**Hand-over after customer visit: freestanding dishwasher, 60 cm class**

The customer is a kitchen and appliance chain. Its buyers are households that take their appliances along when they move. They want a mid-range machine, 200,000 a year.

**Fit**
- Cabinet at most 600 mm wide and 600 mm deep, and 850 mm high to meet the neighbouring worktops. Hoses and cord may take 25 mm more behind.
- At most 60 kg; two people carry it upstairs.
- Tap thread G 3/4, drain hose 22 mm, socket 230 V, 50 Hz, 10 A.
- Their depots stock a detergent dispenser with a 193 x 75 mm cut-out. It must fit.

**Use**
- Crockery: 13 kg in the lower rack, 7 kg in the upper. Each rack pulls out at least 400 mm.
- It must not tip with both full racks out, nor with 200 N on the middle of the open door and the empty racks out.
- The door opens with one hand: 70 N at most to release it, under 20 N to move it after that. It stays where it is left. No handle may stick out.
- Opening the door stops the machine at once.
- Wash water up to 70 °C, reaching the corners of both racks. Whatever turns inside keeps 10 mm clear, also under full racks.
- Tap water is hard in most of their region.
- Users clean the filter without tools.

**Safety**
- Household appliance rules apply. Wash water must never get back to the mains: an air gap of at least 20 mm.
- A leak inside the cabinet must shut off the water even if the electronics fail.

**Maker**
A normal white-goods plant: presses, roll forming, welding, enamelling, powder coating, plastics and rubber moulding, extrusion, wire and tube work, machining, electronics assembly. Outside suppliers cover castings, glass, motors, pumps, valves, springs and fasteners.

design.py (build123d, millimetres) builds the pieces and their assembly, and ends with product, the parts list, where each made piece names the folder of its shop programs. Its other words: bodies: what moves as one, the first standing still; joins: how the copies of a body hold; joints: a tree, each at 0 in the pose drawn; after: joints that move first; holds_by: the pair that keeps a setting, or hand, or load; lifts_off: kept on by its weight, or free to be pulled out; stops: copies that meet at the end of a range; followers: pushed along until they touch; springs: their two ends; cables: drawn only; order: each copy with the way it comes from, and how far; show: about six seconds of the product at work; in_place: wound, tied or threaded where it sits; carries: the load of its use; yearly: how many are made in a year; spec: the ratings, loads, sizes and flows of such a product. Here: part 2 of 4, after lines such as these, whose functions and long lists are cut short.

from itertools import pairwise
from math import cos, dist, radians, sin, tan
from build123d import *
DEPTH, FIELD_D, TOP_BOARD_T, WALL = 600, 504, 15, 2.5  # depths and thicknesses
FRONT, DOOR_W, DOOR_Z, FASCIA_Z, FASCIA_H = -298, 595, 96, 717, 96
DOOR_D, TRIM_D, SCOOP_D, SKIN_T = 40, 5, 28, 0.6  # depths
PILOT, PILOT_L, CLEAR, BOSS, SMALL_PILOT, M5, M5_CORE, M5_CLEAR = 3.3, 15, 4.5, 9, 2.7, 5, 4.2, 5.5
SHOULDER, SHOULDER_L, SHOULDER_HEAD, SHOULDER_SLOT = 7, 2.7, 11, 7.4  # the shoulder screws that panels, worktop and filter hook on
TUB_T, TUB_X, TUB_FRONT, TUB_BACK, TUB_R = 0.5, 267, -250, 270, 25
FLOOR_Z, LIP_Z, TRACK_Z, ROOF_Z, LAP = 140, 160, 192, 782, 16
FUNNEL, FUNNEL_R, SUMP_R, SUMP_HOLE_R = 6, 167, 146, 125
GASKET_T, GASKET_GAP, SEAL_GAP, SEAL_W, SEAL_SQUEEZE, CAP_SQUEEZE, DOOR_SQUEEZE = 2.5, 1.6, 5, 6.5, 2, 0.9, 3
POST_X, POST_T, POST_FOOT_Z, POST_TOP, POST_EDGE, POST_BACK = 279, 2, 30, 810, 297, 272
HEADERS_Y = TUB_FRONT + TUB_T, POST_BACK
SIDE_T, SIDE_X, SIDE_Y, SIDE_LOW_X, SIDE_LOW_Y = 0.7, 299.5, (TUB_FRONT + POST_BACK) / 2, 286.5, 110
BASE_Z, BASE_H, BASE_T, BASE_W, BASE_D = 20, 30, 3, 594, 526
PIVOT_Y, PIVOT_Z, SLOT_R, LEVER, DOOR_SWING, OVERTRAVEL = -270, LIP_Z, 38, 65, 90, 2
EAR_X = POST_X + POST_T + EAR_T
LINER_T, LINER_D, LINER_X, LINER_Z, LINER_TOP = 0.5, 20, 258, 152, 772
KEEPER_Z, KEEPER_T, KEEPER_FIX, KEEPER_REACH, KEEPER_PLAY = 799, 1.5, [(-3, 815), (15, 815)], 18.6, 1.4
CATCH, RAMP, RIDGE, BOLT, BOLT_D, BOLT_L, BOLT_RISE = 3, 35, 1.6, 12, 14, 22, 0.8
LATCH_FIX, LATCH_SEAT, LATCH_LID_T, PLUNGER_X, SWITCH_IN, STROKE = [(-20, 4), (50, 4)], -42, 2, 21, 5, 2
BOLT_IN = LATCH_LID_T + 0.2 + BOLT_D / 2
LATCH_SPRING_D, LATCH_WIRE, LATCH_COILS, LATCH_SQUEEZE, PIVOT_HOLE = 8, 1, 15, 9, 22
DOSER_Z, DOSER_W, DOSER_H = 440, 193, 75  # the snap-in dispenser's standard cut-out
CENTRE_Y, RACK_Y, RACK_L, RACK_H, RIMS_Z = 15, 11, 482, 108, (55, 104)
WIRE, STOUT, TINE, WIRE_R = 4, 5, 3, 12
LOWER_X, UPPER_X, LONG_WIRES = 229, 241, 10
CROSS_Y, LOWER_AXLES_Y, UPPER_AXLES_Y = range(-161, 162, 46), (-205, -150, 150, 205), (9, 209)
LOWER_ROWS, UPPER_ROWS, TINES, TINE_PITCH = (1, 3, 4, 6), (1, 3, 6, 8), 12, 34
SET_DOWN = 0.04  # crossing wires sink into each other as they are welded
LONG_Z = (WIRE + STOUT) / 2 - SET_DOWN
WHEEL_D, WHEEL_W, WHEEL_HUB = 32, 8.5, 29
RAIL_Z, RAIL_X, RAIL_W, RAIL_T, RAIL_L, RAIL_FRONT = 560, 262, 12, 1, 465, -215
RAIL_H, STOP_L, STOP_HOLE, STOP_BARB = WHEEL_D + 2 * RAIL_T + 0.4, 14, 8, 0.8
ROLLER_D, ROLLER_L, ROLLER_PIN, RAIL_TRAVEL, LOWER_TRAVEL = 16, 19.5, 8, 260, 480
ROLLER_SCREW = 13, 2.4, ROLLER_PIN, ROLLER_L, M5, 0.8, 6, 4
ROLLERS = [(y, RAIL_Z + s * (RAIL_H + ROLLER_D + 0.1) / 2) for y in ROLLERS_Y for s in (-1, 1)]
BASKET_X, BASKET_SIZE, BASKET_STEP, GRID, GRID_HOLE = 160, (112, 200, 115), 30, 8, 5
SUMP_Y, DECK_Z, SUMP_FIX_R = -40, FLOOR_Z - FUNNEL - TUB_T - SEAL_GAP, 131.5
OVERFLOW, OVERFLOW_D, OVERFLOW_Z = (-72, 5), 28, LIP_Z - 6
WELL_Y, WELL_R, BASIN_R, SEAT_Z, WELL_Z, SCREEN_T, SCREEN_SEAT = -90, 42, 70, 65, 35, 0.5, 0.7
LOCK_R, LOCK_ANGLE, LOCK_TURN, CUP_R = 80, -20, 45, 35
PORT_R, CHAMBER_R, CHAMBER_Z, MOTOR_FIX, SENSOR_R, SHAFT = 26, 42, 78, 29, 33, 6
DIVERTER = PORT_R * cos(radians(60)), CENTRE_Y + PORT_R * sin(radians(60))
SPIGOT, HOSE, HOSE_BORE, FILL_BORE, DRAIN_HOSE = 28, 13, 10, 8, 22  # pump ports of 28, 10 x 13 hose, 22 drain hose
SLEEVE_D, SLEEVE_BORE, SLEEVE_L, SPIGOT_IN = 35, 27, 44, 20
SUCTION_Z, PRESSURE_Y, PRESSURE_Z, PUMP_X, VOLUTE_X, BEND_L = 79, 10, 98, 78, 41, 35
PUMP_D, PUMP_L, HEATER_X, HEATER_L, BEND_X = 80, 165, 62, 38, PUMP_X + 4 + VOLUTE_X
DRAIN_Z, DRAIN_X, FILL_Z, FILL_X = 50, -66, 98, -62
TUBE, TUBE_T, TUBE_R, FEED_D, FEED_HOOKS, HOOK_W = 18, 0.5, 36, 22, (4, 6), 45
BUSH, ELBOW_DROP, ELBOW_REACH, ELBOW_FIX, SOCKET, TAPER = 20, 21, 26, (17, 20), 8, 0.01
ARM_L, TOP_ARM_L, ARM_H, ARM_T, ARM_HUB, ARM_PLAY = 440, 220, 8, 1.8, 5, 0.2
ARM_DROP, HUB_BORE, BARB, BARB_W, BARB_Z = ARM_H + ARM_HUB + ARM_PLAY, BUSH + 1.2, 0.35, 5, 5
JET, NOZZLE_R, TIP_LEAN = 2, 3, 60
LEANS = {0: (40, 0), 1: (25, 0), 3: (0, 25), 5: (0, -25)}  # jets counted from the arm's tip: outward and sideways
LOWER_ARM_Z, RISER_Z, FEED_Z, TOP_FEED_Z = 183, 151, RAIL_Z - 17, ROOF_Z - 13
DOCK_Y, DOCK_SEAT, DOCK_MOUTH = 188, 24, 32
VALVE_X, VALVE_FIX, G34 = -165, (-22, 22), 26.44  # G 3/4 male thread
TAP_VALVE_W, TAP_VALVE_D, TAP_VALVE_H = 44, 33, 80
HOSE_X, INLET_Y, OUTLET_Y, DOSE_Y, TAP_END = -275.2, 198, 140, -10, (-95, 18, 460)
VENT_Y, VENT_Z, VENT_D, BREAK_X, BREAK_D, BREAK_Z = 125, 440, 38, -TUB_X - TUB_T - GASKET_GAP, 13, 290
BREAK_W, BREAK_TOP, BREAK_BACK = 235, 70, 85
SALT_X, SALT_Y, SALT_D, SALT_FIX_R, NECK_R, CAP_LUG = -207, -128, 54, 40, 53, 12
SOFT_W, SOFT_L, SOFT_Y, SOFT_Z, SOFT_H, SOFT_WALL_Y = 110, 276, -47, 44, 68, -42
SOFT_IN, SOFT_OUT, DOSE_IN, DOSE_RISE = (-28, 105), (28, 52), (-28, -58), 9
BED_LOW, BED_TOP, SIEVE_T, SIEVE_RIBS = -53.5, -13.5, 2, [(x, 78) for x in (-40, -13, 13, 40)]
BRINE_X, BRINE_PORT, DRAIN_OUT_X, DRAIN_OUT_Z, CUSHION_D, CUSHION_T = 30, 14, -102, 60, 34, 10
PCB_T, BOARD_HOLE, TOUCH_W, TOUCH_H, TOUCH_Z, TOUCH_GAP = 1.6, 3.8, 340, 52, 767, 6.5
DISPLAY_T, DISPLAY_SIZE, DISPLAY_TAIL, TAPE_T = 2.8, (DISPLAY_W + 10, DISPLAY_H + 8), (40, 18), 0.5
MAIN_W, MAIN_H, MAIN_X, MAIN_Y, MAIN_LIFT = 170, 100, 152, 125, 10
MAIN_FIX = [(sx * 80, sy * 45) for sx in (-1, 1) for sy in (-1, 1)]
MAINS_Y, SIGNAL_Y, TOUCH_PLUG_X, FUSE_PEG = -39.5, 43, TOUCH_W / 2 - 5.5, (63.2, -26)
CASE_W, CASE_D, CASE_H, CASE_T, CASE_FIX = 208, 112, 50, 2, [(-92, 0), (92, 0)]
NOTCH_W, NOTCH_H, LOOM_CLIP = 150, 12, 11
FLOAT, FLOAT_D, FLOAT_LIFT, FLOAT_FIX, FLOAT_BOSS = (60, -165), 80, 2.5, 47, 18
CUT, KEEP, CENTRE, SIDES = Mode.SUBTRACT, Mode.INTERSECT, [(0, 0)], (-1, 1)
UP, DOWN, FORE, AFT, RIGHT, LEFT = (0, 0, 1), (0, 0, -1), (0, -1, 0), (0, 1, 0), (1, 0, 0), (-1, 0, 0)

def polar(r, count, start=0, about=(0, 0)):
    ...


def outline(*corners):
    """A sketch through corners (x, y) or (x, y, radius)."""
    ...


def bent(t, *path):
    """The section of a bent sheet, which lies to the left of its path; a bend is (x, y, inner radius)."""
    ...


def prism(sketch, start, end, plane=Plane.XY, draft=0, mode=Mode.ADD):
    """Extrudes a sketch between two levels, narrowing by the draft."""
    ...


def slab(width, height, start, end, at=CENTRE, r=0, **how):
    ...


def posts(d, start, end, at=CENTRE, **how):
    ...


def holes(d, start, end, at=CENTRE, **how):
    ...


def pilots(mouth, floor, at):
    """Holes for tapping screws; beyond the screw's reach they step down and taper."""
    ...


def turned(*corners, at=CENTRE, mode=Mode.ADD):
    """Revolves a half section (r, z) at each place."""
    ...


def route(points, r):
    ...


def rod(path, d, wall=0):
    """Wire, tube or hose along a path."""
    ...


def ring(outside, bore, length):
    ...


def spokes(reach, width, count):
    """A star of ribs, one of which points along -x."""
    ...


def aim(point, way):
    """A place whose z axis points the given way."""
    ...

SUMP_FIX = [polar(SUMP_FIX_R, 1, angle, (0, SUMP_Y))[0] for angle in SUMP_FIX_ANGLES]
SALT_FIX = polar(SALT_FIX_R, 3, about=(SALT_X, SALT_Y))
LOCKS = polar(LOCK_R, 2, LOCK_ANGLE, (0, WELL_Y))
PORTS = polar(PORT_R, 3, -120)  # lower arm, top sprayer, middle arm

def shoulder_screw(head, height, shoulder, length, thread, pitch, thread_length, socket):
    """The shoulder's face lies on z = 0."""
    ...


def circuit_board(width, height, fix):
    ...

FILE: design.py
def make_latch_cover():
    with BuildPart() as cover:
        prism(outline((-27, 10, 4), (-27, -8, 4), (-9, -8, 3), (-9, LATCH_SEAT - 3, 3), (9, LATCH_SEAT - 3, 3), (9, -8, 3), (57, -8, 4), (57, 10, 4)), 0, LATCH_LID_T)
        posts(3, LATCH_LID_T, SWITCH_IN, [(PLUNGER_X + 12, KEEPER_T / 2)], draft=1)  # keeps the switch in its pocket
        holes(CLEAR, 0, LATCH_LID_T, LATCH_FIX)
        slab(42, KEEPER_T + 2 * KEEPER_PLAY + 2, 0, LATCH_LID_T, [(7, KEEPER_T / 2)], r=2, draft=25, mode=CUT)  # leads the keeper in
    return cover.part


def make_latch_bolt():
    """Slides along z; one ramp lets the keeper in, the other holds it and lets go at a pull."""
    half, slope = BOLT / 2, tan(radians(RAMP))
    with BuildPart() as bolt:
        slab(BOLT, BOLT_D, -BOLT_L, CATCH, r=1, draft=0.5)
        prism(outline((-10, -BOLT_L), (10, -BOLT_L), (10, CATCH - (9.5 + RIDGE) * slope), (0.5 - RIDGE, CATCH), (-RIDGE, CATCH),
                      (-10, CATCH - (10 - RIDGE) * slope)), -half, half, Plane.YZ, mode=KEEP)
        holes(8.6, -BOLT_L, -2, draft=0.5)
    return bolt.part


def make_latch_spring():
    return ring(LATCH_SPRING_D, LATCH_SPRING_D - 2 * LATCH_WIRE, -2 - LATCH_SEAT)


def make_keeper():
    """Its tongue passes through the header; the origin lies on the header's back, level with the tongue's underside."""
    rim = HEADERS_Y[0] - (FRONT + DOOR_D - LINER_T)
    edge, tip = rim + BOLT_IN + RIDGE + CATCH / tan(radians(RAMP)), rim + KEEPER_REACH
    step = rim + LATCH_LID_T + STROKE  # presses the switch only when the door is home
    with BuildPart() as keeper:
        prism(bent(KEEPER_T, (-tip, 0), (KEEPER_T, 0, KEEPER_T), (KEEPER_T, 22)), -11, PLUNGER_X + 4, Plane.YZ)
        slab(30, 30, -1, KEEPER_T, [(26, -step - 15)], r=1, mode=CUT)
        slab(BOLT + 2, BOLT, -1, KEEPER_T, [(0, BOLT / 2 - edge)], r=0.8, mode=CUT)
        slab(3.8, 6.8, -KEEPER_T, 0, [(x, z - KEEPER_Z) for x, z in KEEPER_FIX], r=1.8, plane=Plane.XZ, mode=CUT)  # set in height to the shut door
    return keeper.part


# Racks, with z = 0 at the level of the axles

def u_path(half, low, way):
    x, y = way
    return route([(s * half * x, s * half * y, z) for s, z in ((-1, RACK_H), (-1, low), (1, low), (1, RACK_H))], WIRE_R)


def cross_path(half):
    return u_path(half, LONG_Z - WIRE + SET_DOWN, (1, 0))


def long_path():
    return u_path((RACK_L - STOUT) / 2 - LONG_Z, LONG_Z, (0, 1))


def rim_path(half):
    x, y = half + LONG_Z, (RACK_L - STOUT) / 2
    return route([(0.1, -y), (x, -y), (x, y), (-x, y), (-x, -y), (-0.1, -y)], WIRE_R)


def tine_path():
    """A row of hairpins that stand on a long wire."""
    pins = [(i - (TINES - 1) / 2) * TINE_PITCH for i in range(TINES)]
    return route([(0, pins[0] - 20, 0), *[(0, y + dy, z) for y in pins for dy, z in ((-8, 0), (0, 125), (8, 0))], (0, pins[-1] + 20, 0)], 4)


def long_wires_x(half):
    return [(half - WIRE_R) * (2 * i / (LONG_WIRES - 1) - 1) for i in range(LONG_WIRES)]


def hub_x(half):
    """Where a wheel's hub meets the outermost long wire."""
    return half - WIRE_R + WIRE / 2 + 0.25


def make_cross_wire(half):
    return rod(cross_path(half), WIRE)


def make_long_wire():
    return rod(long_path(), WIRE)


def make_rim(half):
    return rod(rim_path(half), STOUT)


def make_tine_row():
    return rod(tine_path(), TINE)


def axle_path(half):
    end = hub_x(half) + WHEEL_HUB - 0.5
    return route([(-end, 0, 0), (end, 0, 0)], 0)


def make_axle(half):
    return rod(axle_path(half), STOUT)


def make_wheel():
    """The hub stands on z = 0; the outer face is dished for the push-on washer."""
    r, bore, web = WHEEL_D / 2, STOUT / 2 + 0.3, WHEEL_HUB - 4
    with BuildPart() as wheel:
        turned((bore + 0.25, 0), (4.9, 0), (5.2, web - 2), (r - 2.2, web - 2), (r - 2, WHEEL_HUB - WHEEL_W), (r - 0.1, WHEEL_HUB - WHEEL_W, 0.8),
               (r, web - 1), (r - 0.1, WHEEL_HUB, 0.8), (r - 2, WHEEL_HUB), (r - 2.2, web), (bore, web))
    return wheel.part


def rail_path():
    """The rail's outside, in x from its web and height from its middle."""
    half = RAIL_H / 2
    return (-RAIL_W, 5 - half), (-RAIL_W, -half, 1), (0, -half, 1), (0, half, 1), (-RAIL_W, half, 1), (-RAIL_W, half - 5)


def make_rail():
    with BuildPart() as rail:
        prism(bent(RAIL_T, *rail_path()), -RAIL_L / 2, RAIL_L / 2, Plane.XZ)
        slab(6, 8, -RAIL_T, 0, [(s * (RAIL_L / 2 - STOP_HOLE), 0) for s in SIDES], r=0.5, plane=Plane.YZ, mode=CUT)
    return rail.part


def make_rail_stop():
    """Plugs into a rail along x; z runs inward from the rail's web. Its head meets the rollers, its tail the wheel."""
    inside, depth = RAIL_H - 2 * RAIL_T - 1, RAIL_W - 2 * RAIL_T - 0.3
    with BuildPart() as stop:
        slab(3, RAIL_H + ROLLER_D + 3, -RAIL_T, RAIL_W - RAIL_T, [(-1.5, 0)], r=1, draft=0.5)
        slab(STOP_L + 1, inside, 0.2, depth, [((STOP_L - 1) / 2, 0)], r=1.5, draft=0.5)
        slab(STOP_L - 2, inside - 4, depth, 1.6, [(STOP_L / 2 - 1, 0)], r=0.5, draft=0.5, mode=CUT)
        slab(STOP_L - 2, 2, 0, 2, [(STOP_L / 2 - 1, s * 5) for s in SIDES], mode=CUT)
        prism(outline((STOP_HOLE - 2.9, 0.3), (STOP_HOLE - 2.9, -STOP_BARB), (STOP_HOLE - 1.5, -STOP_BARB), (STOP_HOLE + 2.8, 0.3)), -3.5, 3.5, Plane.XZ)
    return stop.part


def make_roller():
    """A spool; z runs inward from the tub's wall."""
    r, bore, near = ROLLER_D / 2, ROLLER_PIN / 2 + 0.15, TUB_X - RAIL_X - 0.3
    far, end = near + RAIL_W + 0.6, ROLLER_L - 0.2
    with BuildPart() as roller:
        turned((bore + 0.1, 0.2), (6.5, 0.2), (6.5, near - 2.2), (r + 3, near - 2), (r + 3, near - 0.2), (r, near), (r, far),
               (r + 3, far + 0.2), (r + 3, end - 0.3), (6.5, end), (bore + 0.1, end), (bore, ROLLER_L / 2))
    return roller.part


def make_roller_screw():
    return shoulder_screw(*ROLLER_SCREW)


def basket_form(inset):
    """A closed lower tier under a wider one."""
    width, length, height = BASKET_SIZE
    with BuildPart() as form:
        slab(width - 2 * inset, length - 2 * inset, height, BASKET_STEP - 2 + inset, r=14 - inset, draft=3)
        slab(width - 15 - 2 * inset, length - 15 - 2 * inset, BASKET_STEP, inset, r=7 - inset, draft=3)
    return form.part


def make_cutlery_basket():
    width, length, height = BASKET_SIZE
    with BuildPart() as basket:
        add(basket_form(0))
        add(basket_form(2), mode=CUT)
        slab(12, 7, 0, height - 14, [(s * (width / 2 - 1), 12 * i) for s in SIDES for i in range(-6, 7) if i % 3], draft=0.5, mode=CUT)
        slab(7, 12, 0, height - 14, [(12 * i, s * (length / 2 - 1)) for s in SIDES for i in range(-3, 4)], draft=0.5, mode=CUT)
        slab(GRID_HOLE, GRID_HOLE, 0, 2, [(GRID * i, s * y) for i in range(-5, 6) for s in SIDES for y in (*range(6, 36, GRID), *range(42, 86, GRID))], mode=CUT)
        with BuildSketch(Plane.XY.offset(2)), Locations((0, -36), (0, 0), (0, 36)):
            Rectangle(width, 2.8)
        walls = extrude(amount=height - 10, taper=0.5, mode=Mode.PRIVATE)
        add(walls & basket_form(1))
    return basket.part


# Spray system

def jet_places(length):
    """From the tip inward; staggered, so that each sweeps a ring of its own."""
    return [(-1) ** i * x for i, x in enumerate(range(30, length // 2 - 10, 19))][::-1]


def leaning_jets(length):
    """Mouth and way of each: in domes on the face, and in both ends for the racks' corners."""
    jets = []
    for i, x in enumerate(jet_places(length)):
        if i in LEANS:
            outward, sideways = (tan(radians(lean)) for lean in LEANS[i])
            way = Vector(outward * x / abs(x), sideways, 1).normalized()
            jets.append((Vector(x, 0, ARM_H - 1) + way * NOZZLE_R, way))
    end, lean = length / 2 - ARM_H / 2 * tan(radians(20)), radians(TIP_LEAN)
    return jets + [(Vector(s * end, 0, ARM_H / 2), Vector(s * sin(lean), 0, cos(lean))) for s in SIDES]


def arm_moulding(length, hub, jets):
    """Half of a spray arm, with its weld face on z = 0."""
    def plan(inset):
        tip, x = 13 - inset, length / 2 - inset
        return outline((-x, -tip, tip - 2), (0, inset - 27, 150), (x, -tip, tip - 2), (x, tip, tip - 2), (0, 27 - inset, 150), (-x, tip, tip - 2))
    places = list(enumerate(jet_places(length)))
    with BuildPart() as shell:
        prism(plan(0), 0, ARM_H, draft=20)
        if jets:
            with Locations(*[(x, 0, ARM_H - 1) for i, x in places if i in LEANS]):
                Sphere(NOZZLE_R, rotation=(0, 0, 90))
            holes(JET, 0, ARM_H, [(x, 0) for i, x in places if i not in LEANS])
        prism(plan(ARM_T), 0, ARM_H - ARM_T, draft=20, mode=CUT)
        if hub:
            posts(HUB_BORE + 2 * ARM_T, ARM_H, ARM_H + ARM_HUB, draft=1)
            holes(HUB_BORE, 0, ARM_H + ARM_HUB, draft=0.5)
            slab(2.5, 10, 0, 2, [(s * (length / 2 - 22), s * 14) for s in SIDES], mode=CUT)  # the two jets that drive it
    return shell.part


def make_arm_shell(length, hub, jets):
    with BuildPart() as shell:
        add(arm_moulding(length, hub, jets))
        for mouth, way in leaning_jets(length) * jets:
            holes(JET, 1, -6, plane=Plane(mouth, z_dir=way))
    return shell.part

def make_arm_bush():
    """Its flange is shut inside the arm, which turns on it. Two barbed fingers snap into a socket whose mouth lies on z = 0."""
    r, flange, catch = BUSH / 2, -ARM_HUB - ARM_T - 2 * ARM_PLAY, BARB_Z + 0.1
    with BuildPart() as bush:
        turned((r - 1, catch), (r + BARB, catch), (r + BARB, catch + 0.5), (r - 0.6, SOCKET), (r - 1, SOCKET))
        slab(2 * BUSH, BARB_W, 0, SOCKET, mode=KEEP)
        turned((r - 1.6, flange - 2), (r + 3.8, flange - 1.8), (r + 3.8, flange - 0.1), (r + 0.25, flange), (r + 0.25, 0), (r - 0.1, 0),
               (r - 0.1, SOCKET - 1.5), (r - 0.6, SOCKET), (r - 1.8, SOCKET))
        slab(2 * BUSH, 1, -3, SOCKET, [(0, s * (BARB_W + 1) / 2) for s in SIDES], mode=CUT)
    return bush.part


def elbow_chamber():
    r, seat = BUSH / 2, SOCKET - ELBOW_DROP
    with BuildPart() as chamber:
        turned((0, r - 0.2), (r - 0.9, r - 0.2, 6), (r - 0.7, seat), (r - TAPER * SOCKET, seat), (r, -ELBOW_DROP), (0, -ELBOW_DROP))
    return chamber.part


def elbow_head():
    """Adds the socket that a bush or a spigot goes in from below."""
    r = BUSH / 2 + 2
    turned((0, r), (r, r, 8), (r, -ELBOW_DROP), (0, -ELBOW_DROP))
    add(elbow_chamber(), mode=CUT)
    slab(2 * BUSH, BARB_W + 0.4, BARB_Z - ELBOW_DROP, SOCKET - ELBOW_DROP, mode=CUT)  # windows for the barbs

def make_elbow():
    """A tube goes in along +y. Where the elbow hangs free, a screw through its boss and the tube's wall pins it."""
    r, (out, along) = BUSH / 2 + 2, ELBOW_FIX
    with BuildPart() as elbow:
        posts(TUBE + 4, 0, -ELBOW_REACH, plane=Plane.XZ)
        posts(BOSS, 0, out, [(along, 0)], plane=Plane.YZ, draft=0.5)
        elbow_head()
        holes(TUBE - 0.08, -ELBOW_REACH, -r, plane=Plane.XZ)
        holes(TUBE + 0.7, -ELBOW_REACH, 1 - ELBOW_REACH, plane=Plane.XZ, draft=25)
        holes(TUBE - 2, -r, 0, plane=Plane.XZ, draft=0.5)
        holes(PILOT, 0, out, [(along, 0)], plane=Plane.YZ)
    return elbow.part


def top_elbow_y():
    return Vector(DIVERTER[0] + PORTS[1][0], TUB_BACK - TUBE / 2 - CENTRE_Y).normalized()


def top_elbow():
    return Plane((0, CENTRE_Y, TOP_FEED_Z), top_elbow_y().cross(Vector(UP)))


def riser_path(top):
    """From an elbow on the diverter, along the floor and up the back, to the dock or to the top sprayer."""
    x, y, _ = Vector(DIVERTER) + Vector(PORTS[1 if top else 2])
    back, z = TUB_BACK - TUBE / 2, TOP_FEED_Z if top else FEED_Z
    end = Vector(0, CENTRE_Y, z) + top_elbow_y() * (BUSH / 2 + 2) if top else Vector(x, DOCK_Y + 2, z)
    return route([(x, y + BUSH / 2 + 2, RISER_Z), (x, back, RISER_Z), (x, back, z), end], TUBE_R)


def make_riser(top):
    with BuildPart() as riser:
        add(rod(riser_path(top), TUBE, TUBE_T))
        if top:  # for the elbow's screw
            holes(CLEAR, 0, TUBE, plane=Plane(top_elbow().from_local_coords((0, ELBOW_FIX[1], 0)), z_dir=top_elbow().x_dir))
    return riser.part


def feed_hook():
    """Hangs on a cross wire that lies on the x axis: closed at the back, against the water's thrust, and snapped on from there."""
    mouth = outline((0, 1.6), (-2.4, 1.6), (-6, 3.4), (-6, -3.4), (-2.4, -1.6), (0, -1.6))
    with BuildPart() as hook:
        for end in (-HOOK_W / 2, HOOK_W / 2):
            posts(WIRE + 5.2, 0, end, plane=Plane.YZ, draft=0.5)
            slab(3, 10, 0, end, [(0.5, -8)], plane=Plane.YZ, draft=0.5)
            holes(WIRE + 0.8, end, 0, plane=Plane.YZ, draft=0.5)
            prism(mouth, 0, end, Plane.YZ, draft=-0.5, mode=CUT)
    return hook.part


def make_feed_tube():
    """Carries the middle arm, on whose axis the origin lies, under the upper rack; the dock goes over the bead at its end."""
    length, level = DOCK_Y - CENTRE_Y, RAIL_Z + LONG_Z - WIRE + SET_DOWN - FEED_Z - 0.2  # the hooks' bores leave room for the wire's coat
    with BuildPart() as tube:
        posts(FEED_D, -length, 0, plane=Plane.XZ, draft=0.5)
        posts(FEED_D + 1, 4 - length, -length, plane=Plane.XZ, draft=6)
        add([Pos(0, RACK_Y + CROSS_Y[i] - CENTRE_Y, level) * feed_hook() for i in FEED_HOOKS])
        elbow_head()
        holes(FEED_D - 4, -length, 0, plane=Plane.XZ, draft=0.5)
    return tube.part


def make_dock():
    """Grips the feed tube below z = 0; the riser passes through the land behind its flared mouth."""
    r, grip = TUBE / 2, FEED_D / 2 - 0.3
    with BuildPart() as dock:
        turned((grip, -12), (grip + 2.4, -12), (r + 4.6, DOCK_MOUTH), (r + 3, DOCK_MOUTH), (r - 0.25, DOCK_SEAT), (r - 0.25, DOCK_SEAT - 4), (grip - 0.3, DOCK_SEAT - 7))
    return dock.part


# Sump, with z = 0 at its deck under the tub's floor

def sump_spigots():
    """Each side spigot: its y and z, where it starts and ends in x, and its diameter."""
    return [(WELL_Y, SUCTION_Z, 30, PUMP_X, SPIGOT), (PRESSURE_Y, PRESSURE_Z, 20, PUMP_X, SPIGOT),
            (WELL_Y, DRAIN_Z, -15, DRAIN_X, SPIGOT), (WELL_Y, FILL_Z, -35, FILL_X, HOSE_BORE)]


def spigot(y, z, root, end, d, mode):
    """The outside of a hose spigot along x, or its bore."""
    if mode == CUT:
        holes(d - 4 if d > HOSE else FILL_BORE, end, root, [(y, z)], plane=Plane.YZ, draft=0.5)
    else:
        posts(d + 0.6, root, end, [(y, z)], plane=Plane.YZ, draft=0.5)


def make_sump():
    well, seat, floor, chamber = [(0, WELL_Y)], SEAT_Z - DECK_Z, WELL_Z - DECK_Z, CHAMBER_Z - DECK_Z
    motor = [(DIVERTER[0] + s * MOTOR_FIX, DIVERTER[1]) for s in SIDES]
    spigots = [(y, z - DECK_Z, *rest) for y, z, *rest in sump_spigots()]
    with BuildPart() as sump:
        turned((0, 0), (SUMP_R - 2, 0), (SUMP_R - 1.9, SEAL_GAP - 0.6), (SUMP_R - 0.1, SEAL_GAP - 0.6), (SUMP_R, 0), (SUMP_R, -2.2), (0, -4.2), at=[(0, SUMP_Y)])
        turned((0, -1), (BASIN_R + 3, -1), (BASIN_R + 2, -10, 4), (WELL_R + WALL, -18, 2), (WELL_R + WALL - 1, seat - WALL, 3),
               (26 + WALL, seat - WALL), (25.5 + WALL, floor, 3), (0, floor), at=well)
        turned((0, -1), (CHAMBER_R + 6, -1), (CHAMBER_R + 6, -5), (CHAMBER_R + WALL, -6), (CHAMBER_R + WALL - 1, chamber, 3), (0, chamber), at=[DIVERTER])
        for each in spigots:
            spigot(*each, Mode.ADD)
        turned((0, 0), (BASIN_R + 3, 0), (BASIN_R + 3, -SCREEN_SEAT), (BASIN_R, -SCREEN_SEAT), (BASIN_R - 0.4, -8, 1.5), (WELL_R, -16, 4),
               (WELL_R - 1, seat, 0.5), (26, seat), (25.5, floor + WALL, 0.5), (0, floor + WALL), at=well, mode=CUT)
        turned((0, 0), (CHAMBER_R + 3, 0), (CHAMBER_R + 3, -WALL), (CHAMBER_R, -WALL), (CHAMBER_R - 1, chamber + WALL, 0.5),
               (0, chamber + WALL), at=[DIVERTER], mode=CUT)
        for each in spigots:
            spigot(*each, CUT)
        for places, top in ((SUMP_FIX, SEAL_GAP), (LOCKS, 0)):
            posts(BOSS, -2, top - 15.5, places, draft=0.5)
        posts(BOSS, 0, SEAL_GAP, SUMP_FIX, draft=0.5)  # the floor is screwed down on these, and they set the seal's squeeze
        for places, top in ((SUMP_FIX, SEAL_GAP), (LOCKS, 0)):
            holes(PILOT, top, top - 13.2, places)
        r, brim = OVERFLOW_D / 2, OVERFLOW_Z - DECK_Z  # an overfill runs down this pipe to the float in the base
        turned((r + 0.3, brim), (r + 2.2, brim), (r + 2.5, 0), (r + 2.1, -40), (r + 0.4, -40), (r, 0), at=[OVERFLOW])
        holes(OVERFLOW_D + 0.1, -5, 0, [OVERFLOW], draft=0.5)
        posts(BOSS, chamber + WALL, chamber + 15, motor, draft=0.5)
        holes(PILOT, chamber, chamber + 12.5, motor)
        posts(14, chamber + WALL, chamber + 5, [DIVERTER], draft=1)
        holes(SHAFT + 3.3, chamber, chamber + 2.7, [DIVERTER])  # O-ring seat
        holes(SHAFT + 0.5, chamber, chamber + 5, [DIVERTER])
        holes(10, chamber, chamber + WALL, [(DIVERTER[0], DIVERTER[1] + SENSOR_R)])
    return sump.part


def make_overflow_cap():
    """A bell over the overflow pipe, whose brim lies on z = 0; it dips in the water, so that spray and steam stay in."""
    r, low = OVERFLOW_D / 2 + 7, DECK_Z + 3.5 - OVERFLOW_Z
    with BuildPart() as cap:
        turned((0, 8), (r + 1.6, 8, 3), (r + 2, low), (r + 0.3, low), (r - 0.2, 6, 1), (0, 6))
        for inner, end in ((r - 9, 0), (r - 4.85, -4)):  # three ribs stand on the brim and centre the cap
            with BuildSketch() as ribs, PolarLocations(inner, 3):
                Rectangle(r + 0.5 - inner, 1.6, align=(Align.MIN, Align.CENTER))
            prism(ribs.sketch, 6.5, end, draft=1)
    return cap.part


def bend_chamber():
    r = SPIGOT / 2 - 1.6
    with BuildPart() as chamber:
        turned((0, r + 0.2), (r - 0.4, r + 0.2, 10), (r, -BEND_L), (0, -BEND_L))
    return chamber.part


def make_heater_bend():
    """Leads the heated water from the pump to the sump, with a sleeve on each leg."""
    r, leg = SPIGOT / 2 + 0.9, (0, 0, 0, -VOLUTE_X, SPIGOT)
    with BuildPart() as bend:
        turned((0, r), (r, r, 12), (r, SPIGOT_IN - BEND_L), (SPIGOT / 2 + 0.2, SPIGOT_IN - BEND_L), (SPIGOT / 2, -BEND_L), (0, -BEND_L))
        spigot(*leg, Mode.ADD)
        add(bend_chamber(), mode=CUT)
        spigot(*leg, CUT)
    return bend.part


def lip_ring(r, squeeze=SEAL_SQUEEZE):
    """A face seal whose thin lip leans toward the water; it is drawn free."""
    tip = SEAL_GAP + squeeze
    with BuildPart() as seal:
        turned((r - SEAL_W, 0), (r, 0), (r, 1.8), (r - 4.6, tip), (r - 5.7, tip - 1), (r - 1.9, 1.5, 0.6), (r - SEAL_W, 1.5))
    return seal.part


def make_sump_gasket():
    return lip_ring(SUMP_R - 1.8)


def make_diverter_cover():
    """A tower for the lower arm's bush and two spigots for the risers' elbows; ribs between them keep it flat for the disc."""
    tower, collar, r = LOWER_ARM_Z - ARM_DROP - DECK_Z, RISER_Z - ELBOW_DROP - DECK_Z, BUSH / 2
    catch, grip = tower - BARB_Z, r + 0.04
    with BuildPart() as cover:
        posts(2 * CHAMBER_R + 5.6, -WALL, 0)
        prism(spokes(CHAMBER_R + 2, 1.8, len(PORTS)), 0, 8, draft=0.5)
        turned((0, 0), (r + 3.2, 0), (r + 2.7, tower), (0, tower), at=PORTS[:1])
        turned((0, -WALL), (r + 1, -WALL), (r + 0.6, catch), (r - TAPER * BARB_Z, catch), (r, tower), (0, tower), at=PORTS[:1], mode=CUT)
        turned((0, 0), (r + 2, 0), (r + 1.9, collar), (grip, collar), (grip - TAPER * (SOCKET - 1), collar + SOCKET - 1),
               (r - 0.6, collar + SOCKET), (0, collar + SOCKET), at=PORTS[1:])
        holes(BUSH - 4, collar + SOCKET, -WALL, PORTS[1:], draft=0.5)
    return cover.part


def shaft_flat(start, end, play, mode):
    """The motor's shaft, with a flat."""
    with BuildSketch() as section:
        Circle(SHAFT / 2 + play)
        with Locations((SHAFT / 2 + play, 0)):
            Rectangle(2, SHAFT, mode=CUT)
    prism(section.sketch, start, end, mode=mode)


def make_diverter_disc():
    """Its top lies on z = 0; the window opens one port or two, and is drawn at the lower and middle arms'."""
    foot = CHAMBER_Z + 5.2 - (DECK_Z - WALL - 0.1)
    with BuildPart() as disc:
        posts(2 * CHAMBER_R - 2, -WALL, 0)
        posts(12, -WALL, foot, draft=0.5)
        with BuildSketch():
            SlotArc(Edge.make_circle(PORT_R, start_angle=120, end_angle=240), BUSH - 1)
        extrude(amount=-WALL, mode=CUT)
        holes(8, 0, foot + SHAFT, draft=0.5)
        shaft_flat(foot, foot + SHAFT, 0.05, CUT)
    return disc.part


def make_filter_screen():
    with BuildPart() as screen:
        with BuildSketch():
            Circle(BASIN_R + 2.7)
            Circle(CUP_R + 0.4, mode=CUT)
            for r, count in ((41.5, 60), (49.5, 72), (57.5, 84), (65.5, 96)):
                with PolarLocations(r, count):
                    Rectangle(6.5, 0.7, mode=CUT)
        extrude(amount=SCREEN_T)
    return screen.part


def cup_form(inset, floor):
    with BuildPart() as form:
        posts(2 * (CUP_R - inset), WALL, SEAT_Z - DECK_Z + floor, draft=2.5)
    return form.part


def make_filter_cup():
    """A cage round the mesh, with a coarse floor; its two wings click under shoulder screws and hold the screen down."""
    seat, slot = SEAT_Z - DECK_Z, SHOULDER_SLOT / 2
    with BuildPart() as cup:
        with BuildSketch():
            Circle(CUP_R + 5)
            RectangleRounded(2 * (LOCK_R + slot + 2), 18, 1)
            with PolarLocations(0, 2):
                SlotArc(Edge.make_circle(LOCK_R, start_angle=-12, end_angle=0), SHOULDER_SLOT, mode=CUT)
            with PolarLocations(LOCK_R + slot + 0.65, 2, -1.3):
                Circle(1.2)
        extrude(amount=WALL)
        slab(28, WALL, WALL, 18, [(s * 55, 0) for s in SIDES], r=1, draft=1)
        add(cup_form(0, 0))
        add(cup_form(2, 2), mode=CUT)
        with BuildSketch(Plane.XY.offset(seat)), PolarLocations(CUP_R - 2.5, 8):
            Rectangle(9, 18)
        add(extrude(amount=-6 - seat, taper=0.5, mode=Mode.PRIVATE) - cup_form(2, 0), mode=CUT)
        holes(9, seat, seat + 2, CENTRE + polar(16, 6))
    return cup.part


def make_filter_mesh():
    """The woven sleeve that is welded into the cup, drawn without its pores."""
    with BuildPart() as mesh:
        add(cup_form(2, 2))
        add(cup_form(2.3, 2), mode=CUT)
    return mesh.part


# Water intake

def break_plan(inset, start, end, **how):
    low = BREAK_Z - VENT_Z
    slab(BREAK_W - 2 * inset, BREAK_TOP - low - 2 * inset, start, end, [(BREAK_W / 2 - BREAK_BACK, (low + BREAK_TOP) / 2)], r=8 - inset, **how)


def make_air_break():
    """Around its vent, in the plane of the tub's wall. Water rises behind the rib and falls from the nozzle, 58 above the vent's sill.
    A chute leads it to the pocket that keeps 0.14 l for regeneration, and from there it runs over a weir to the outlet."""
    low, axis, rib = BREAK_Z - VENT_Z, BREAK_X - HOSE_X, VENT_Y - INLET_Y + 9
    ports = [(VENT_Y - y, axis) for y in (INLET_Y, OUTLET_Y, DOSE_Y)]
    with BuildPart() as body:
        break_plan(0, BREAK_D, 0, draft=1)
        break_plan(2, BREAK_D, 2, draft=1, mode=CUT)
        for path in (((rib, low + 1), (rib, 52, 4), (-42, 52, 2), (-42, 40)), ((-34, 40), (-34, BREAK_TOP - 1)), ((rib - 1, -30), (14, -42)), ((2, low + 1), (2, -60))):
            prism(bent(1.8, *path), 2, BREAK_D, draft=0.5)
        posts(HOSE_BORE + 0.6, -low - 1, -low + 16, ports, plane=Plane.XZ, draft=0.5)
        holes(FILL_BORE, -low + 16, -low - 3, ports, plane=Plane.XZ, draft=0.5)
        holes(10, 0, 2, polar(12, 5))
        prism(spokes(VENT_D / 2 + 6, 1.5, 5), 2, BREAK_D - 3, draft=0.5)  # carry the screw's pull out to the gasket
        posts(BOSS, 2, BREAK_D - 1, draft=0.5)
        posts(BOSS, 0, -GASKET_GAP - TUB_T)
        holes(PILOT, -3, BREAK_D - 3)
    return body.part


def make_air_break_cover():
    with BuildPart() as cover:
        break_plan(0, 0, 2)
    return cover.part


def make_vent_grille():
    """Its collar centres it in the tub's wall, and with it the gasket and the air break."""
    r, collar = VENT_D / 2, 0.1 - TUB_T - GASKET_GAP
    with BuildPart() as grille:
        turned((0, 0), (r - 1.8, 0), (r - 1.7, collar), (r - 0.4, collar), (r - 0.3, 0), (r + 8, 0), (r + 8, WALL, 1.5), (0, WALL))
        holes(6, 0, WALL, polar(12, 8))
        holes(CLEAR, 0, WALL)
    return grille.part


def make_softener():
    """Salt lies in front of the cross wall, resin behind it; the water sinks through the resin from sieve to sieve. z = 0 is the rim."""
    back, floor = SOFT_L / 2, WALL - SOFT_H
    ports = [(x, z - SOFT_Z - SOFT_H) for x, z in (SOFT_IN, SOFT_OUT)]
    with BuildPart() as body:
        slab(SOFT_W, SOFT_L, 0, -SOFT_H, r=12, draft=0.5)
        slab(SOFT_W - 2 * WALL, SOFT_L - 2 * WALL, 0, floor, r=12 - WALL, draft=0.5, mode=CUT)
        slab(SOFT_W - 2, 2.8, floor, 0, [(0, SOFT_WALL_Y - SOFT_Y)], draft=0.5)
        slab(1.8, 90, floor, BED_LOW - SIEVE_T, SIEVE_RIBS, draft=0.5)
        posts(HOSE_BORE + 0.6, 1 - back, -back - 16, ports, plane=Plane.XZ, draft=0.5)
        holes(FILL_BORE, -back - 16, 4 - back, ports, plane=Plane.XZ, draft=0.5)
    return body.part


def make_softener_lid():
    """Its neck rises to the tub's floor and holds the seat of the salt cap; the valve draws brine from the bottom, through the dip tube."""
    neck, under = [(0, SALT_Y - SOFT_Y)], FLOOR_Z - TUB_T - SOFT_Z - SOFT_H
    top, seat, fix = under - SEAL_GAP, under - WALL - SEAL_GAP, [(x - SALT_X, y - SOFT_Y) for x, y in SALT_FIX]
    brine = [(BRINE_X, SOFT_WALL_Y - SOFT_Y + s * BRINE_PORT) for s in SIDES]
    with BuildPart() as lid:
        slab(SOFT_W, SOFT_L, 0, WALL, r=12)
        holes(2 * NECK_R - 2, 0, WALL, neck)
        turned((NECK_R - 2, 0), (NECK_R + 0.5, 0), (NECK_R, under - 0.6), (NECK_R - 1.8, under - 0.6), (NECK_R - 2, top), (33, top), (33, seat), (22, seat),
               (22, seat + 1.5), (20, seat + 1.5), (19.9, seat - WALL), (35, seat - WALL), (35, top - WALL), (NECK_R - WALL, top - WALL), at=neck)
        posts(8, top - WALL, under - 15.5, fix, draft=0.5)
        posts(8, top, under, fix, draft=0.5)
        holes(PILOT, under, under - 13.2, fix)
        slab(5, 2, seat, under - 0.3, [(s * 31.5, neck[0][1] - s * (CAP_LUG / 2 + 1.2)) for s in SIDES], draft=0.5)  # stop the cap
        slab(1.8, 90, 0, BED_TOP + SIEVE_T, SIEVE_RIBS, draft=0.5)
        turned((5.7, 0), (8.2, 0), (7.6, 8 - SOFT_H), (6.3, 8 - SOFT_H), at=brine[:1])
        holes(10, 0, WALL, brine + [(DOSE_IN[0], DOSE_IN[1] - SOFT_Y)])
    return lid.part


def make_salt_cap():
    """Its ramped lugs turn under the tub's floor and press it on the lip of its seal."""
    with BuildPart() as cap:
        posts(SALT_D - 1, 0, WALL)
        half = CAP_LUG / 2
        prism(outline((-half, 0), (half, 0), (half, 1), (1.5, WALL), (-1.5, WALL), (-half, 1)), -SALT_D / 2 - 4.5, SALT_D / 2 + 4.5, Plane.YZ)
        slab(44, WALL, WALL, 16, r=1, draft=1)
        posts(39.4, 0, -5, draft=1)
        holes(35.4, -5, 0, draft=1)
    return cap.part


def make_vent_gasket():
    """Soft closed-cell EPDM sponge, which the grille's one screw can squeeze."""
    return ring(VENT_D + 16, VENT_D + 1, GASKET_T)


def make_neck_gasket():
    return lip_ring(NECK_R - 1.8)


def make_cap_gasket():
    return lip_ring(21.8 + SEAL_W, CAP_SQUEEZE)


def make_pump_sleeve():
    return ring(SLEEVE_D, SLEEVE_BORE, SLEEVE_L)


def make_cushion():
    with BuildPart() as cushion:
        posts(CUSHION_D, 0, CUSHION_T)
    return cushion.part


# Electrics

def make_main_board():
    with BuildPart() as board:
        add(circuit_board(MAIN_W, MAIN_H, MAIN_FIX))
        holes(2.7, 0, PCB_T, [FUSE_PEG])
    return board.part

def make_board_case():
    with BuildPart() as case:
        slab(CASE_W, CASE_D, CASE_H, 0, r=6, draft=0.5)
        slab(CASE_W - 2 * CASE_T, CASE_D - 2 * CASE_T, CASE_H, CASE_T, r=4, draft=0.5, mode=CUT)
        posts(7, CASE_T, MAIN_LIFT, MAIN_FIX, draft=0.5)
        posts(3, CASE_T, MAIN_LIFT, [(x, s * (MAIN_H / 2 - 2)) for x in (-40, 0, 40) for s in SIDES], draft=1)  # carry the board under its plugs
        holes(SMALL_PILOT, MAIN_LIFT, 1.5, MAIN_FIX)
        posts(BOSS, CASE_T, CASE_H, CASE_FIX, draft=0.5)
        pilots(0, CASE_H / 2 - 1, CASE_FIX)
        pilots(CASE_H, CASE_H / 2 + 1, CASE_FIX)
        slab(NOTCH_W, 10, CASE_H, CASE_H - NOTCH_H, [(0, s * CASE_D / 2) for s in SIDES], draft=2, mode=CUT)  # for the harness
    return case.part


def make_board_lid():
    with BuildPart() as lid:
        slab(CASE_W + 6, CASE_D + 6, -2, CASE_T, r=9, draft=1)
        slab(CASE_W + 1, CASE_D + 1, -2, 0, r=6.5, mode=CUT)
        holes(CLEAR, 0, CASE_T, CASE_FIX)
    return lid.part


# Bought parts

def pan_screw(d, length, head, height, point):
    with BuildPart() as screw:
        turned((0, -length), (d / 2 - point / 2, -length), (d / 2, point - length), (d / 2, 0), (head / 2, 0), (head / 2, height, height / 2), (0, height))
    return screw.part


def make_shoulder_screw():
    """A tapping screw that seats on its shoulder, on z = 0."""
    with BuildPart() as screw:
        turned((0, -11), (0.9, -11), (2.1, -9), (2.1, 0), (SHOULDER / 2, 0), (SHOULDER / 2, SHOULDER_L), (SHOULDER_HEAD / 2, SHOULDER_L),
               (SHOULDER_HEAD / 2, SHOULDER_L + 2.4, 1.5), (0, SHOULDER_L + 2.4))
    return screw.part


def nut(flats, thread, height):
    with BuildPart() as part:
        with BuildSketch():
            RegularPolygon(flats / 2, 6, major_radius=False)
            Circle(thread / 2, mode=CUT)
        extrude(amount=height)
    return part.part

def make_foot():
    with BuildPart() as foot:
        turned((0, 0), (16, 0), (16, 5), (7, 9), (7, 13), (4, 13), (4, 45), (0, 45))
    return foot.part


def make_gland():
    with BuildPart() as gland:
        turned((3.5, -8), (8, -8), (8, 0), (10.6, 0), (10.6, 19), (7.6, 25), (3.5, 25))
    return gland.part


def make_cable_clip():
    with BuildPart() as clip:
        slab(LOOM_CLIP, LOOM_CLIP, 0, 12, r=1)
        slab(LOOM_CLIP - 2.4, LOOM_CLIP - 2.4, 0, 12, r=1, mode=CUT)
    return clip.part


def make_plug():
    with BuildPart() as plug:
        turned((0, 0), (5, 0), (7, 18), (18.5, 30, 4), (18.5, 52), (0, 52))
        posts(4.8, 52, 71, [(0, s * 9.5) for s in SIDES])
    return plug.part


def make_wash_pump():
    """Around its suction mouth."""
    outlet, end = [(VOLUTE_X, PRESSURE_Z - SUCTION_Z)], WELL_Y - PRESSURE_Y + BEND_L + 4
    with BuildPart() as pump:
        posts(SPIGOT, 0, 23, plane=Plane.YZ)
        posts(PUMP_D, 23, PUMP_L, plane=Plane.YZ)
        posts(SPIGOT, -10, end, outlet, plane=Plane.XZ)
        holes(PUMP_D - 8, 26, HEATER_X + HEATER_L, plane=Plane.YZ)
        holes(SPIGOT - 4, 0, 26, plane=Plane.YZ)
        holes(SPIGOT - 4, -10, end, outlet, plane=Plane.XZ)
    return pump.part


def make_flow_heater():
    """The heated ring of the pump's housing, in the pump's axes, with the terminals at its back."""
    with BuildPart() as heater:
        posts(PUMP_D + 4, HEATER_X, HEATER_X + HEATER_L, plane=Plane.YZ)
        slab(26, 16, -8, 8, [(HEATER_X + HEATER_L / 2, PUMP_D / 2 + 7)])
        holes(PUMP_D, HEATER_X, HEATER_X + HEATER_L, plane=Plane.YZ)
    return heater.part


def make_drain_pump():
    """Around its suction mouth."""
    outlet = [(DRAIN_OUT_X - DRAIN_X + 4, DRAIN_OUT_Z - DRAIN_Z)]
    with BuildPart() as pump:
        posts(SPIGOT, 0, -22, plane=Plane.YZ)
        posts(48, -22, -43, plane=Plane.YZ)
        slab(50, 46, -43, -80, [(0, 5)], r=4, plane=Plane.YZ)
        posts(DRAIN_HOSE - 4, 0, -48, outlet, plane=Plane.XZ)
        holes(42, -24, -40, plane=Plane.YZ)
        holes(SPIGOT - 4, 0, -24, plane=Plane.YZ)
        holes(DRAIN_HOSE - 8, 0, -48, outlet, plane=Plane.XZ)
    return pump.part


def make_inlet_valve():
    """Its bracket's face lies on y = 0."""
    out, fix = [(INLET_Y - POST_BACK, 0)], [(x, 0) for x in VALVE_FIX]
    with BuildPart() as valve:
        slab(56, 32, 0, 14, r=5, plane=Plane.XZ)
        posts(G34, 0, -20, plane=Plane.XZ)  # G 3/4
        posts(26, 14, 86, plane=Plane.XZ)
        slab(28, 30, 10, 36, [(0, -36)], r=3)
        posts(HOSE_BORE, 0, -30, out, plane=Plane.YZ)
        holes(14, -20, 80, plane=Plane.XZ)
        holes(HOSE_BORE - 3, 0, -30, out, plane=Plane.YZ)
        holes(PILOT, 0, 14, fix, plane=Plane.XZ)
    return valve.part


def make_supply_hose():
    """In the valve's axes, parked up the back, with a G 3/4 nut at each end and a second valve at the tap's."""
    x, y, z = TAP_END
    top = z + TAP_VALVE_H
    path = route([(0, 28, 0), (x, 28, 0), (x, y, 100), TAP_END], 30)
    with BuildPart() as hose:
        posts(32, -7, -22.5, plane=Plane.XZ)
        posts(17, -22.5, -35.5, plane=Plane.XZ)
        slab(TAP_VALVE_W, TAP_VALVE_D, z - 2, top, [(x, y)], r=5)
        posts(32, top, top + 16, [(x, y)])
        add(rod(path, HOSE_BORE + 4))
        holes(G34, -7, -20.6, plane=Plane.XZ)
        holes(HOSE_BORE + 2, -20.6, -34, plane=Plane.XZ)
        holes(HOSE_BORE + 2, z, top + 2, [(x, y)])
        holes(G34, top + 2, top + 16, [(x, y)])
        add(rod(path, HOSE_BORE), mode=CUT)
    return hose.part


def plug_in(at):
    """A stub with a barb, for a hole of 10 in a wall that lies below z = 0."""
    turned((0, 0), (4.85, 0), (4.85, -WALL), (5.5, -WALL), (4, -6), (0, -6), at=at)


def make_brine_valve():
    with BuildPart() as valve:
        slab(22, 44, 0, 22, r=4)
        plug_in([(0, s * BRINE_PORT) for s in SIDES])
    return valve.part


def make_hose_elbow():
    """Its spigot points along +y."""
    with BuildPart() as elbow:
        posts(14, 0, DOSE_RISE + 7)
        plug_in(CENTRE)
        posts(HOSE_BORE, 0, -24, [(0, DOSE_RISE)], plane=Plane.XZ)
        holes(HOSE_BORE - 3, 0, -24, [(0, DOSE_RISE)], plane=Plane.XZ)
        holes(6, -6, DOSE_RISE + 2)
    return elbow.part


def make_display():
    with BuildPart() as display:
        slab(*DISPLAY_SIZE, 0, DISPLAY_T)
    return display.part


def make_sensor():
    with BuildPart() as sensor:
        posts(14, 0, 24)
        plug_in(CENTRE)
    return sensor.part


def make_diverter_motor():
    with BuildPart() as motor:
        posts(49, 0, -24)
        slab(2 * MOTOR_FIX + 10, 10, 0, -1.5, r=4)
        holes(CLEAR, 0, -1.5, [(s * MOTOR_FIX, 0) for s in SIDES])
        holes(SHAFT + 0.1, 0, -10)
    return motor.part


def make_motor_shaft():
    with BuildPart() as shaft:
        posts(SHAFT, -10, 5.2)
        shaft_flat(5.2, 15, 0, Mode.ADD)
    return shaft.part


def make_flood_switch():
    """z = 0 is the top of its boss."""
    with BuildPart() as switch:
        slab(FLOAT_FIX + 6, 12, 0, 2, [(FLOAT_FIX / 2 + 3, 0)], r=3)
        slab(28, 20, 0, 18)
        holes(CLEAR, 0, 2, [(FLOAT_FIX, 0)])
        holes(6.4, 0, 12)
    return switch.part


def make_float():
    """Hangs just above the base's floor, in the switch's axes."""
    with BuildPart() as disc:
        posts(FLOAT_D, BASE_T + 0.5 - FLOAT_BOSS, -FLOAT_LIFT - 0.5)
        posts(6, -FLOAT_LIFT - 0.5, 12 - FLOAT_LIFT)
    return disc.part


def make_door_switch():
    """Around its plunger, which points along -z from the face on z = 0."""
    with BuildPart() as switch:
        slab(28, 10, 0, 16, [(6, 0)])
        slab(4.2, 4.2, 0, 7, mode=CUT)
    return switch.part


def make_switch_plunger():
    with BuildPart() as plunger:
        slab(4, 4, LATCH_LID_T + STROKE - SWITCH_IN, 6, r=0.5)
    return plunger.part


def make_dispenser():
    """In the door's axes; z = 0 is the inner door's wet face."""
    with BuildPart() as unit:
        slab(DOSER_W + 12, DOSER_H + 12, 0, -7, r=8)
        slab(DOSER_W - 0.4, DOSER_H - 0.4, 0, 28, r=5)
        slab(20, DOSER_H + 1.2, LINER_T, 4, [(x, 0) for x in (-70, 0, 70)], draft=12)
        slab(64, 44, -7, 14, [(-45, 0)], r=6, mode=CUT)
        posts(44, -7, -10, [(55, 0)])
    return unit.part


def make_dispenser_lid():
    """Its hinge lies on the x axis."""
    with BuildPart() as lid:
        prism(outline((-1.5, -1.5, 1.45), (58, -1.5, 1), (58, 1.5), (-1.5, 1.5, 1.45)), -38, 38, Plane.YZ)
    return lid.part


def bed(low, top):
    """A layer that fills the resin's chamber, in the softener's axes."""
    lean = tan(radians(0.5))
    x, back, front = SOFT_W / 2 - WALL + low * lean, SOFT_L / 2 - WALL + low * lean, SOFT_WALL_Y - SOFT_Y + 1.4 - (low + SOFT_H - WALL) * lean
    with BuildPart() as layer:
        prism(outline((-x, front), (x, front), (x, back, 12 - WALL + low * lean), (-x, back, 12 - WALL + low * lean)), low, top)
    return layer.part


DOSE_Z = SOFT_Z + SOFT_H + WALL + DOSE_RISE
HOSES = {  # corners, bend radius, diameter
    "inlet": ([(VALVE_X - 16, INLET_Y, FILL_Z), (HOSE_X, INLET_Y, FILL_Z), (HOSE_X, INLET_Y, BREAK_Z - 2)], 18, HOSE),
    "softener": ([(HOSE_X, OUTLET_Y, BREAK_Z - 2), (HOSE_X, OUTLET_Y, SOFT_IN[1]), (SALT_X + SOFT_IN[0], OUTLET_Y, SOFT_IN[1]),
                  (SALT_X + SOFT_IN[0], SOFT_Y + SOFT_L / 2 + 2, SOFT_IN[1])], 18, HOSE),
    "fill": ([(SALT_X + SOFT_OUT[0], SOFT_Y + SOFT_L / 2 + 2, SOFT_OUT[1]), (SALT_X + SOFT_OUT[0], 128, SOFT_OUT[1]), (-138, 128, SOFT_OUT[1]),
              (-138, 90, SOFT_OUT[1]), (-138, 30, FILL_Z), (-138, WELL_Y, FILL_Z), (FILL_X + 15, WELL_Y, FILL_Z)], 18, HOSE),
    "dosing": ([(HOSE_X, DOSE_Y, BREAK_Z - 2), (HOSE_X, DOSE_Y, DOSE_Z), (SALT_X + DOSE_IN[0], DOSE_Y, DOSE_Z),
                (SALT_X + DOSE_IN[0], DOSE_IN[1] + 9, DOSE_Z)], 18, HOSE),
    "drain": ([(DRAIN_OUT_X, WELL_Y + 28, DRAIN_OUT_Z), (DRAIN_OUT_X, 60, DRAIN_OUT_Z), (DRAIN_OUT_X, 150, 88), (DRAIN_OUT_X, 292, 88),
               (DRAIN_OUT_X, 292, 640), (DRAIN_OUT_X - 70, 292, 640), (DRAIN_OUT_X - 70, 292, 560)], 25, DRAIN_HOSE)}


def make_hose(name):
    corners, r, d = HOSES[name]
    return rod(route(corners, r), d, 1.6 if d == HOSE else 2.1)


def clip_place(name, end):
    """Where a clip sits on a hose's first (0) or last (-1) end."""
    corners = HOSES[name][0]
    tip, inner = Vector(corners[end]), Vector(corners[1 + 3 * end])
    return aim(tip + (inner - tip).normalized() * 3, inner - tip)


# Places

DOOR, RIM_Y = Pos(0, FRONT, 0) * Rot(90, 0, 0), FRONT + DOOR_D
LATCH, BOLT_Y = DOOR * Pos(0, KEEPER_Z, LINER_T - DOOR_D), RIM_Y - LINER_T - BOLT_IN
SWITCH = LATCH * Pos(PLUNGER_X, KEEPER_T / 2, SWITCH_IN)
LID_HINGE = -45, RIM_Y + LINER_D + 8.5, DOSER_Z - 28
LOWER, UPPER, FLIP = Pos(0, RACK_Y, TRACK_Z + WHEEL_D / 2), Pos(0, RACK_Y, RAIL_Z), Rot(180, 0, 0)
SOFTENER, CASE = Pos(SALT_X, SOFT_Y, SOFT_Z + SOFT_H), Pos(MAIN_X, MAIN_Y, POST_FOOT_Z)
AIR_BREAK = Location(Plane((BREAK_X, VENT_Y, VENT_Z), x_dir=FORE, z_dir=LEFT))
ARMS_Z = LOWER_ARM_Z, FEED_Z - ELBOW_DROP - ARM_DROP, TOP_FEED_Z - ELBOW_DROP - ARM_DROP
ARM_HEADS, PUMP = [Pos(0, CENTRE_Y, FEED_Z), Location(top_elbow())], Pos(PUMP_X + 4, WELL_Y, SUCTION_Z)
PIVOTS = [aim((s * EAR_X, PIVOT_Y + r, PIVOT_Z), (s, 0, 0)) for s in SIDES for r in (0, SLOT_R)]
STUDS = [aim((s * TUB_X, y, z), (-s, 0, 0)) for s in SIDES for y, z in ROLLERS]
HUBS = [rack * aim((s * hub_x(half), y, 0), (s, 0, 0)) for rack, half, axles in ((LOWER, LOWER_X, LOWER_AXLES_Y), (UPPER, UPPER_X, UPPER_AXLES_Y))
        for s in SIDES for y in axles]
SLEEVES = [aim((end - s * SPIGOT_IN, y, z), (s, 0, 0)) for s, (y, z, _, end, _) in zip((1, 1, -1), sump_spigots())]
SLEEVES += [aim((BEND_X, PRESSURE_Y - BEND_L + SPIGOT_IN, PRESSURE_Z), FORE)]
MATS = {  # what the damping mats are bonded to, and where
    "Left tub wall": [Plane((-TUB_X - TUB_T, CENTRE_Y, 680), AFT, LEFT)],
    "Right tub wall": [Plane((TUB_X + TUB_T, CENTRE_Y, z), AFT, RIGHT) for z in (292, 445, 680)] + [Plane((0, TUB_BACK + TUB_T, z), RIGHT, AFT) for z in (300, 490, 680)],
    "Tub roof": [Plane((0, SIDE_Y + y, ROOF_Z + TUB_T), RIGHT, UP) for y in (-155, 0, 155)],
    "Inner door": [Plane((0, RIM_Y + LINER_D - LINER_T, z), RIGHT, FORE) for z in (280, 600)]}
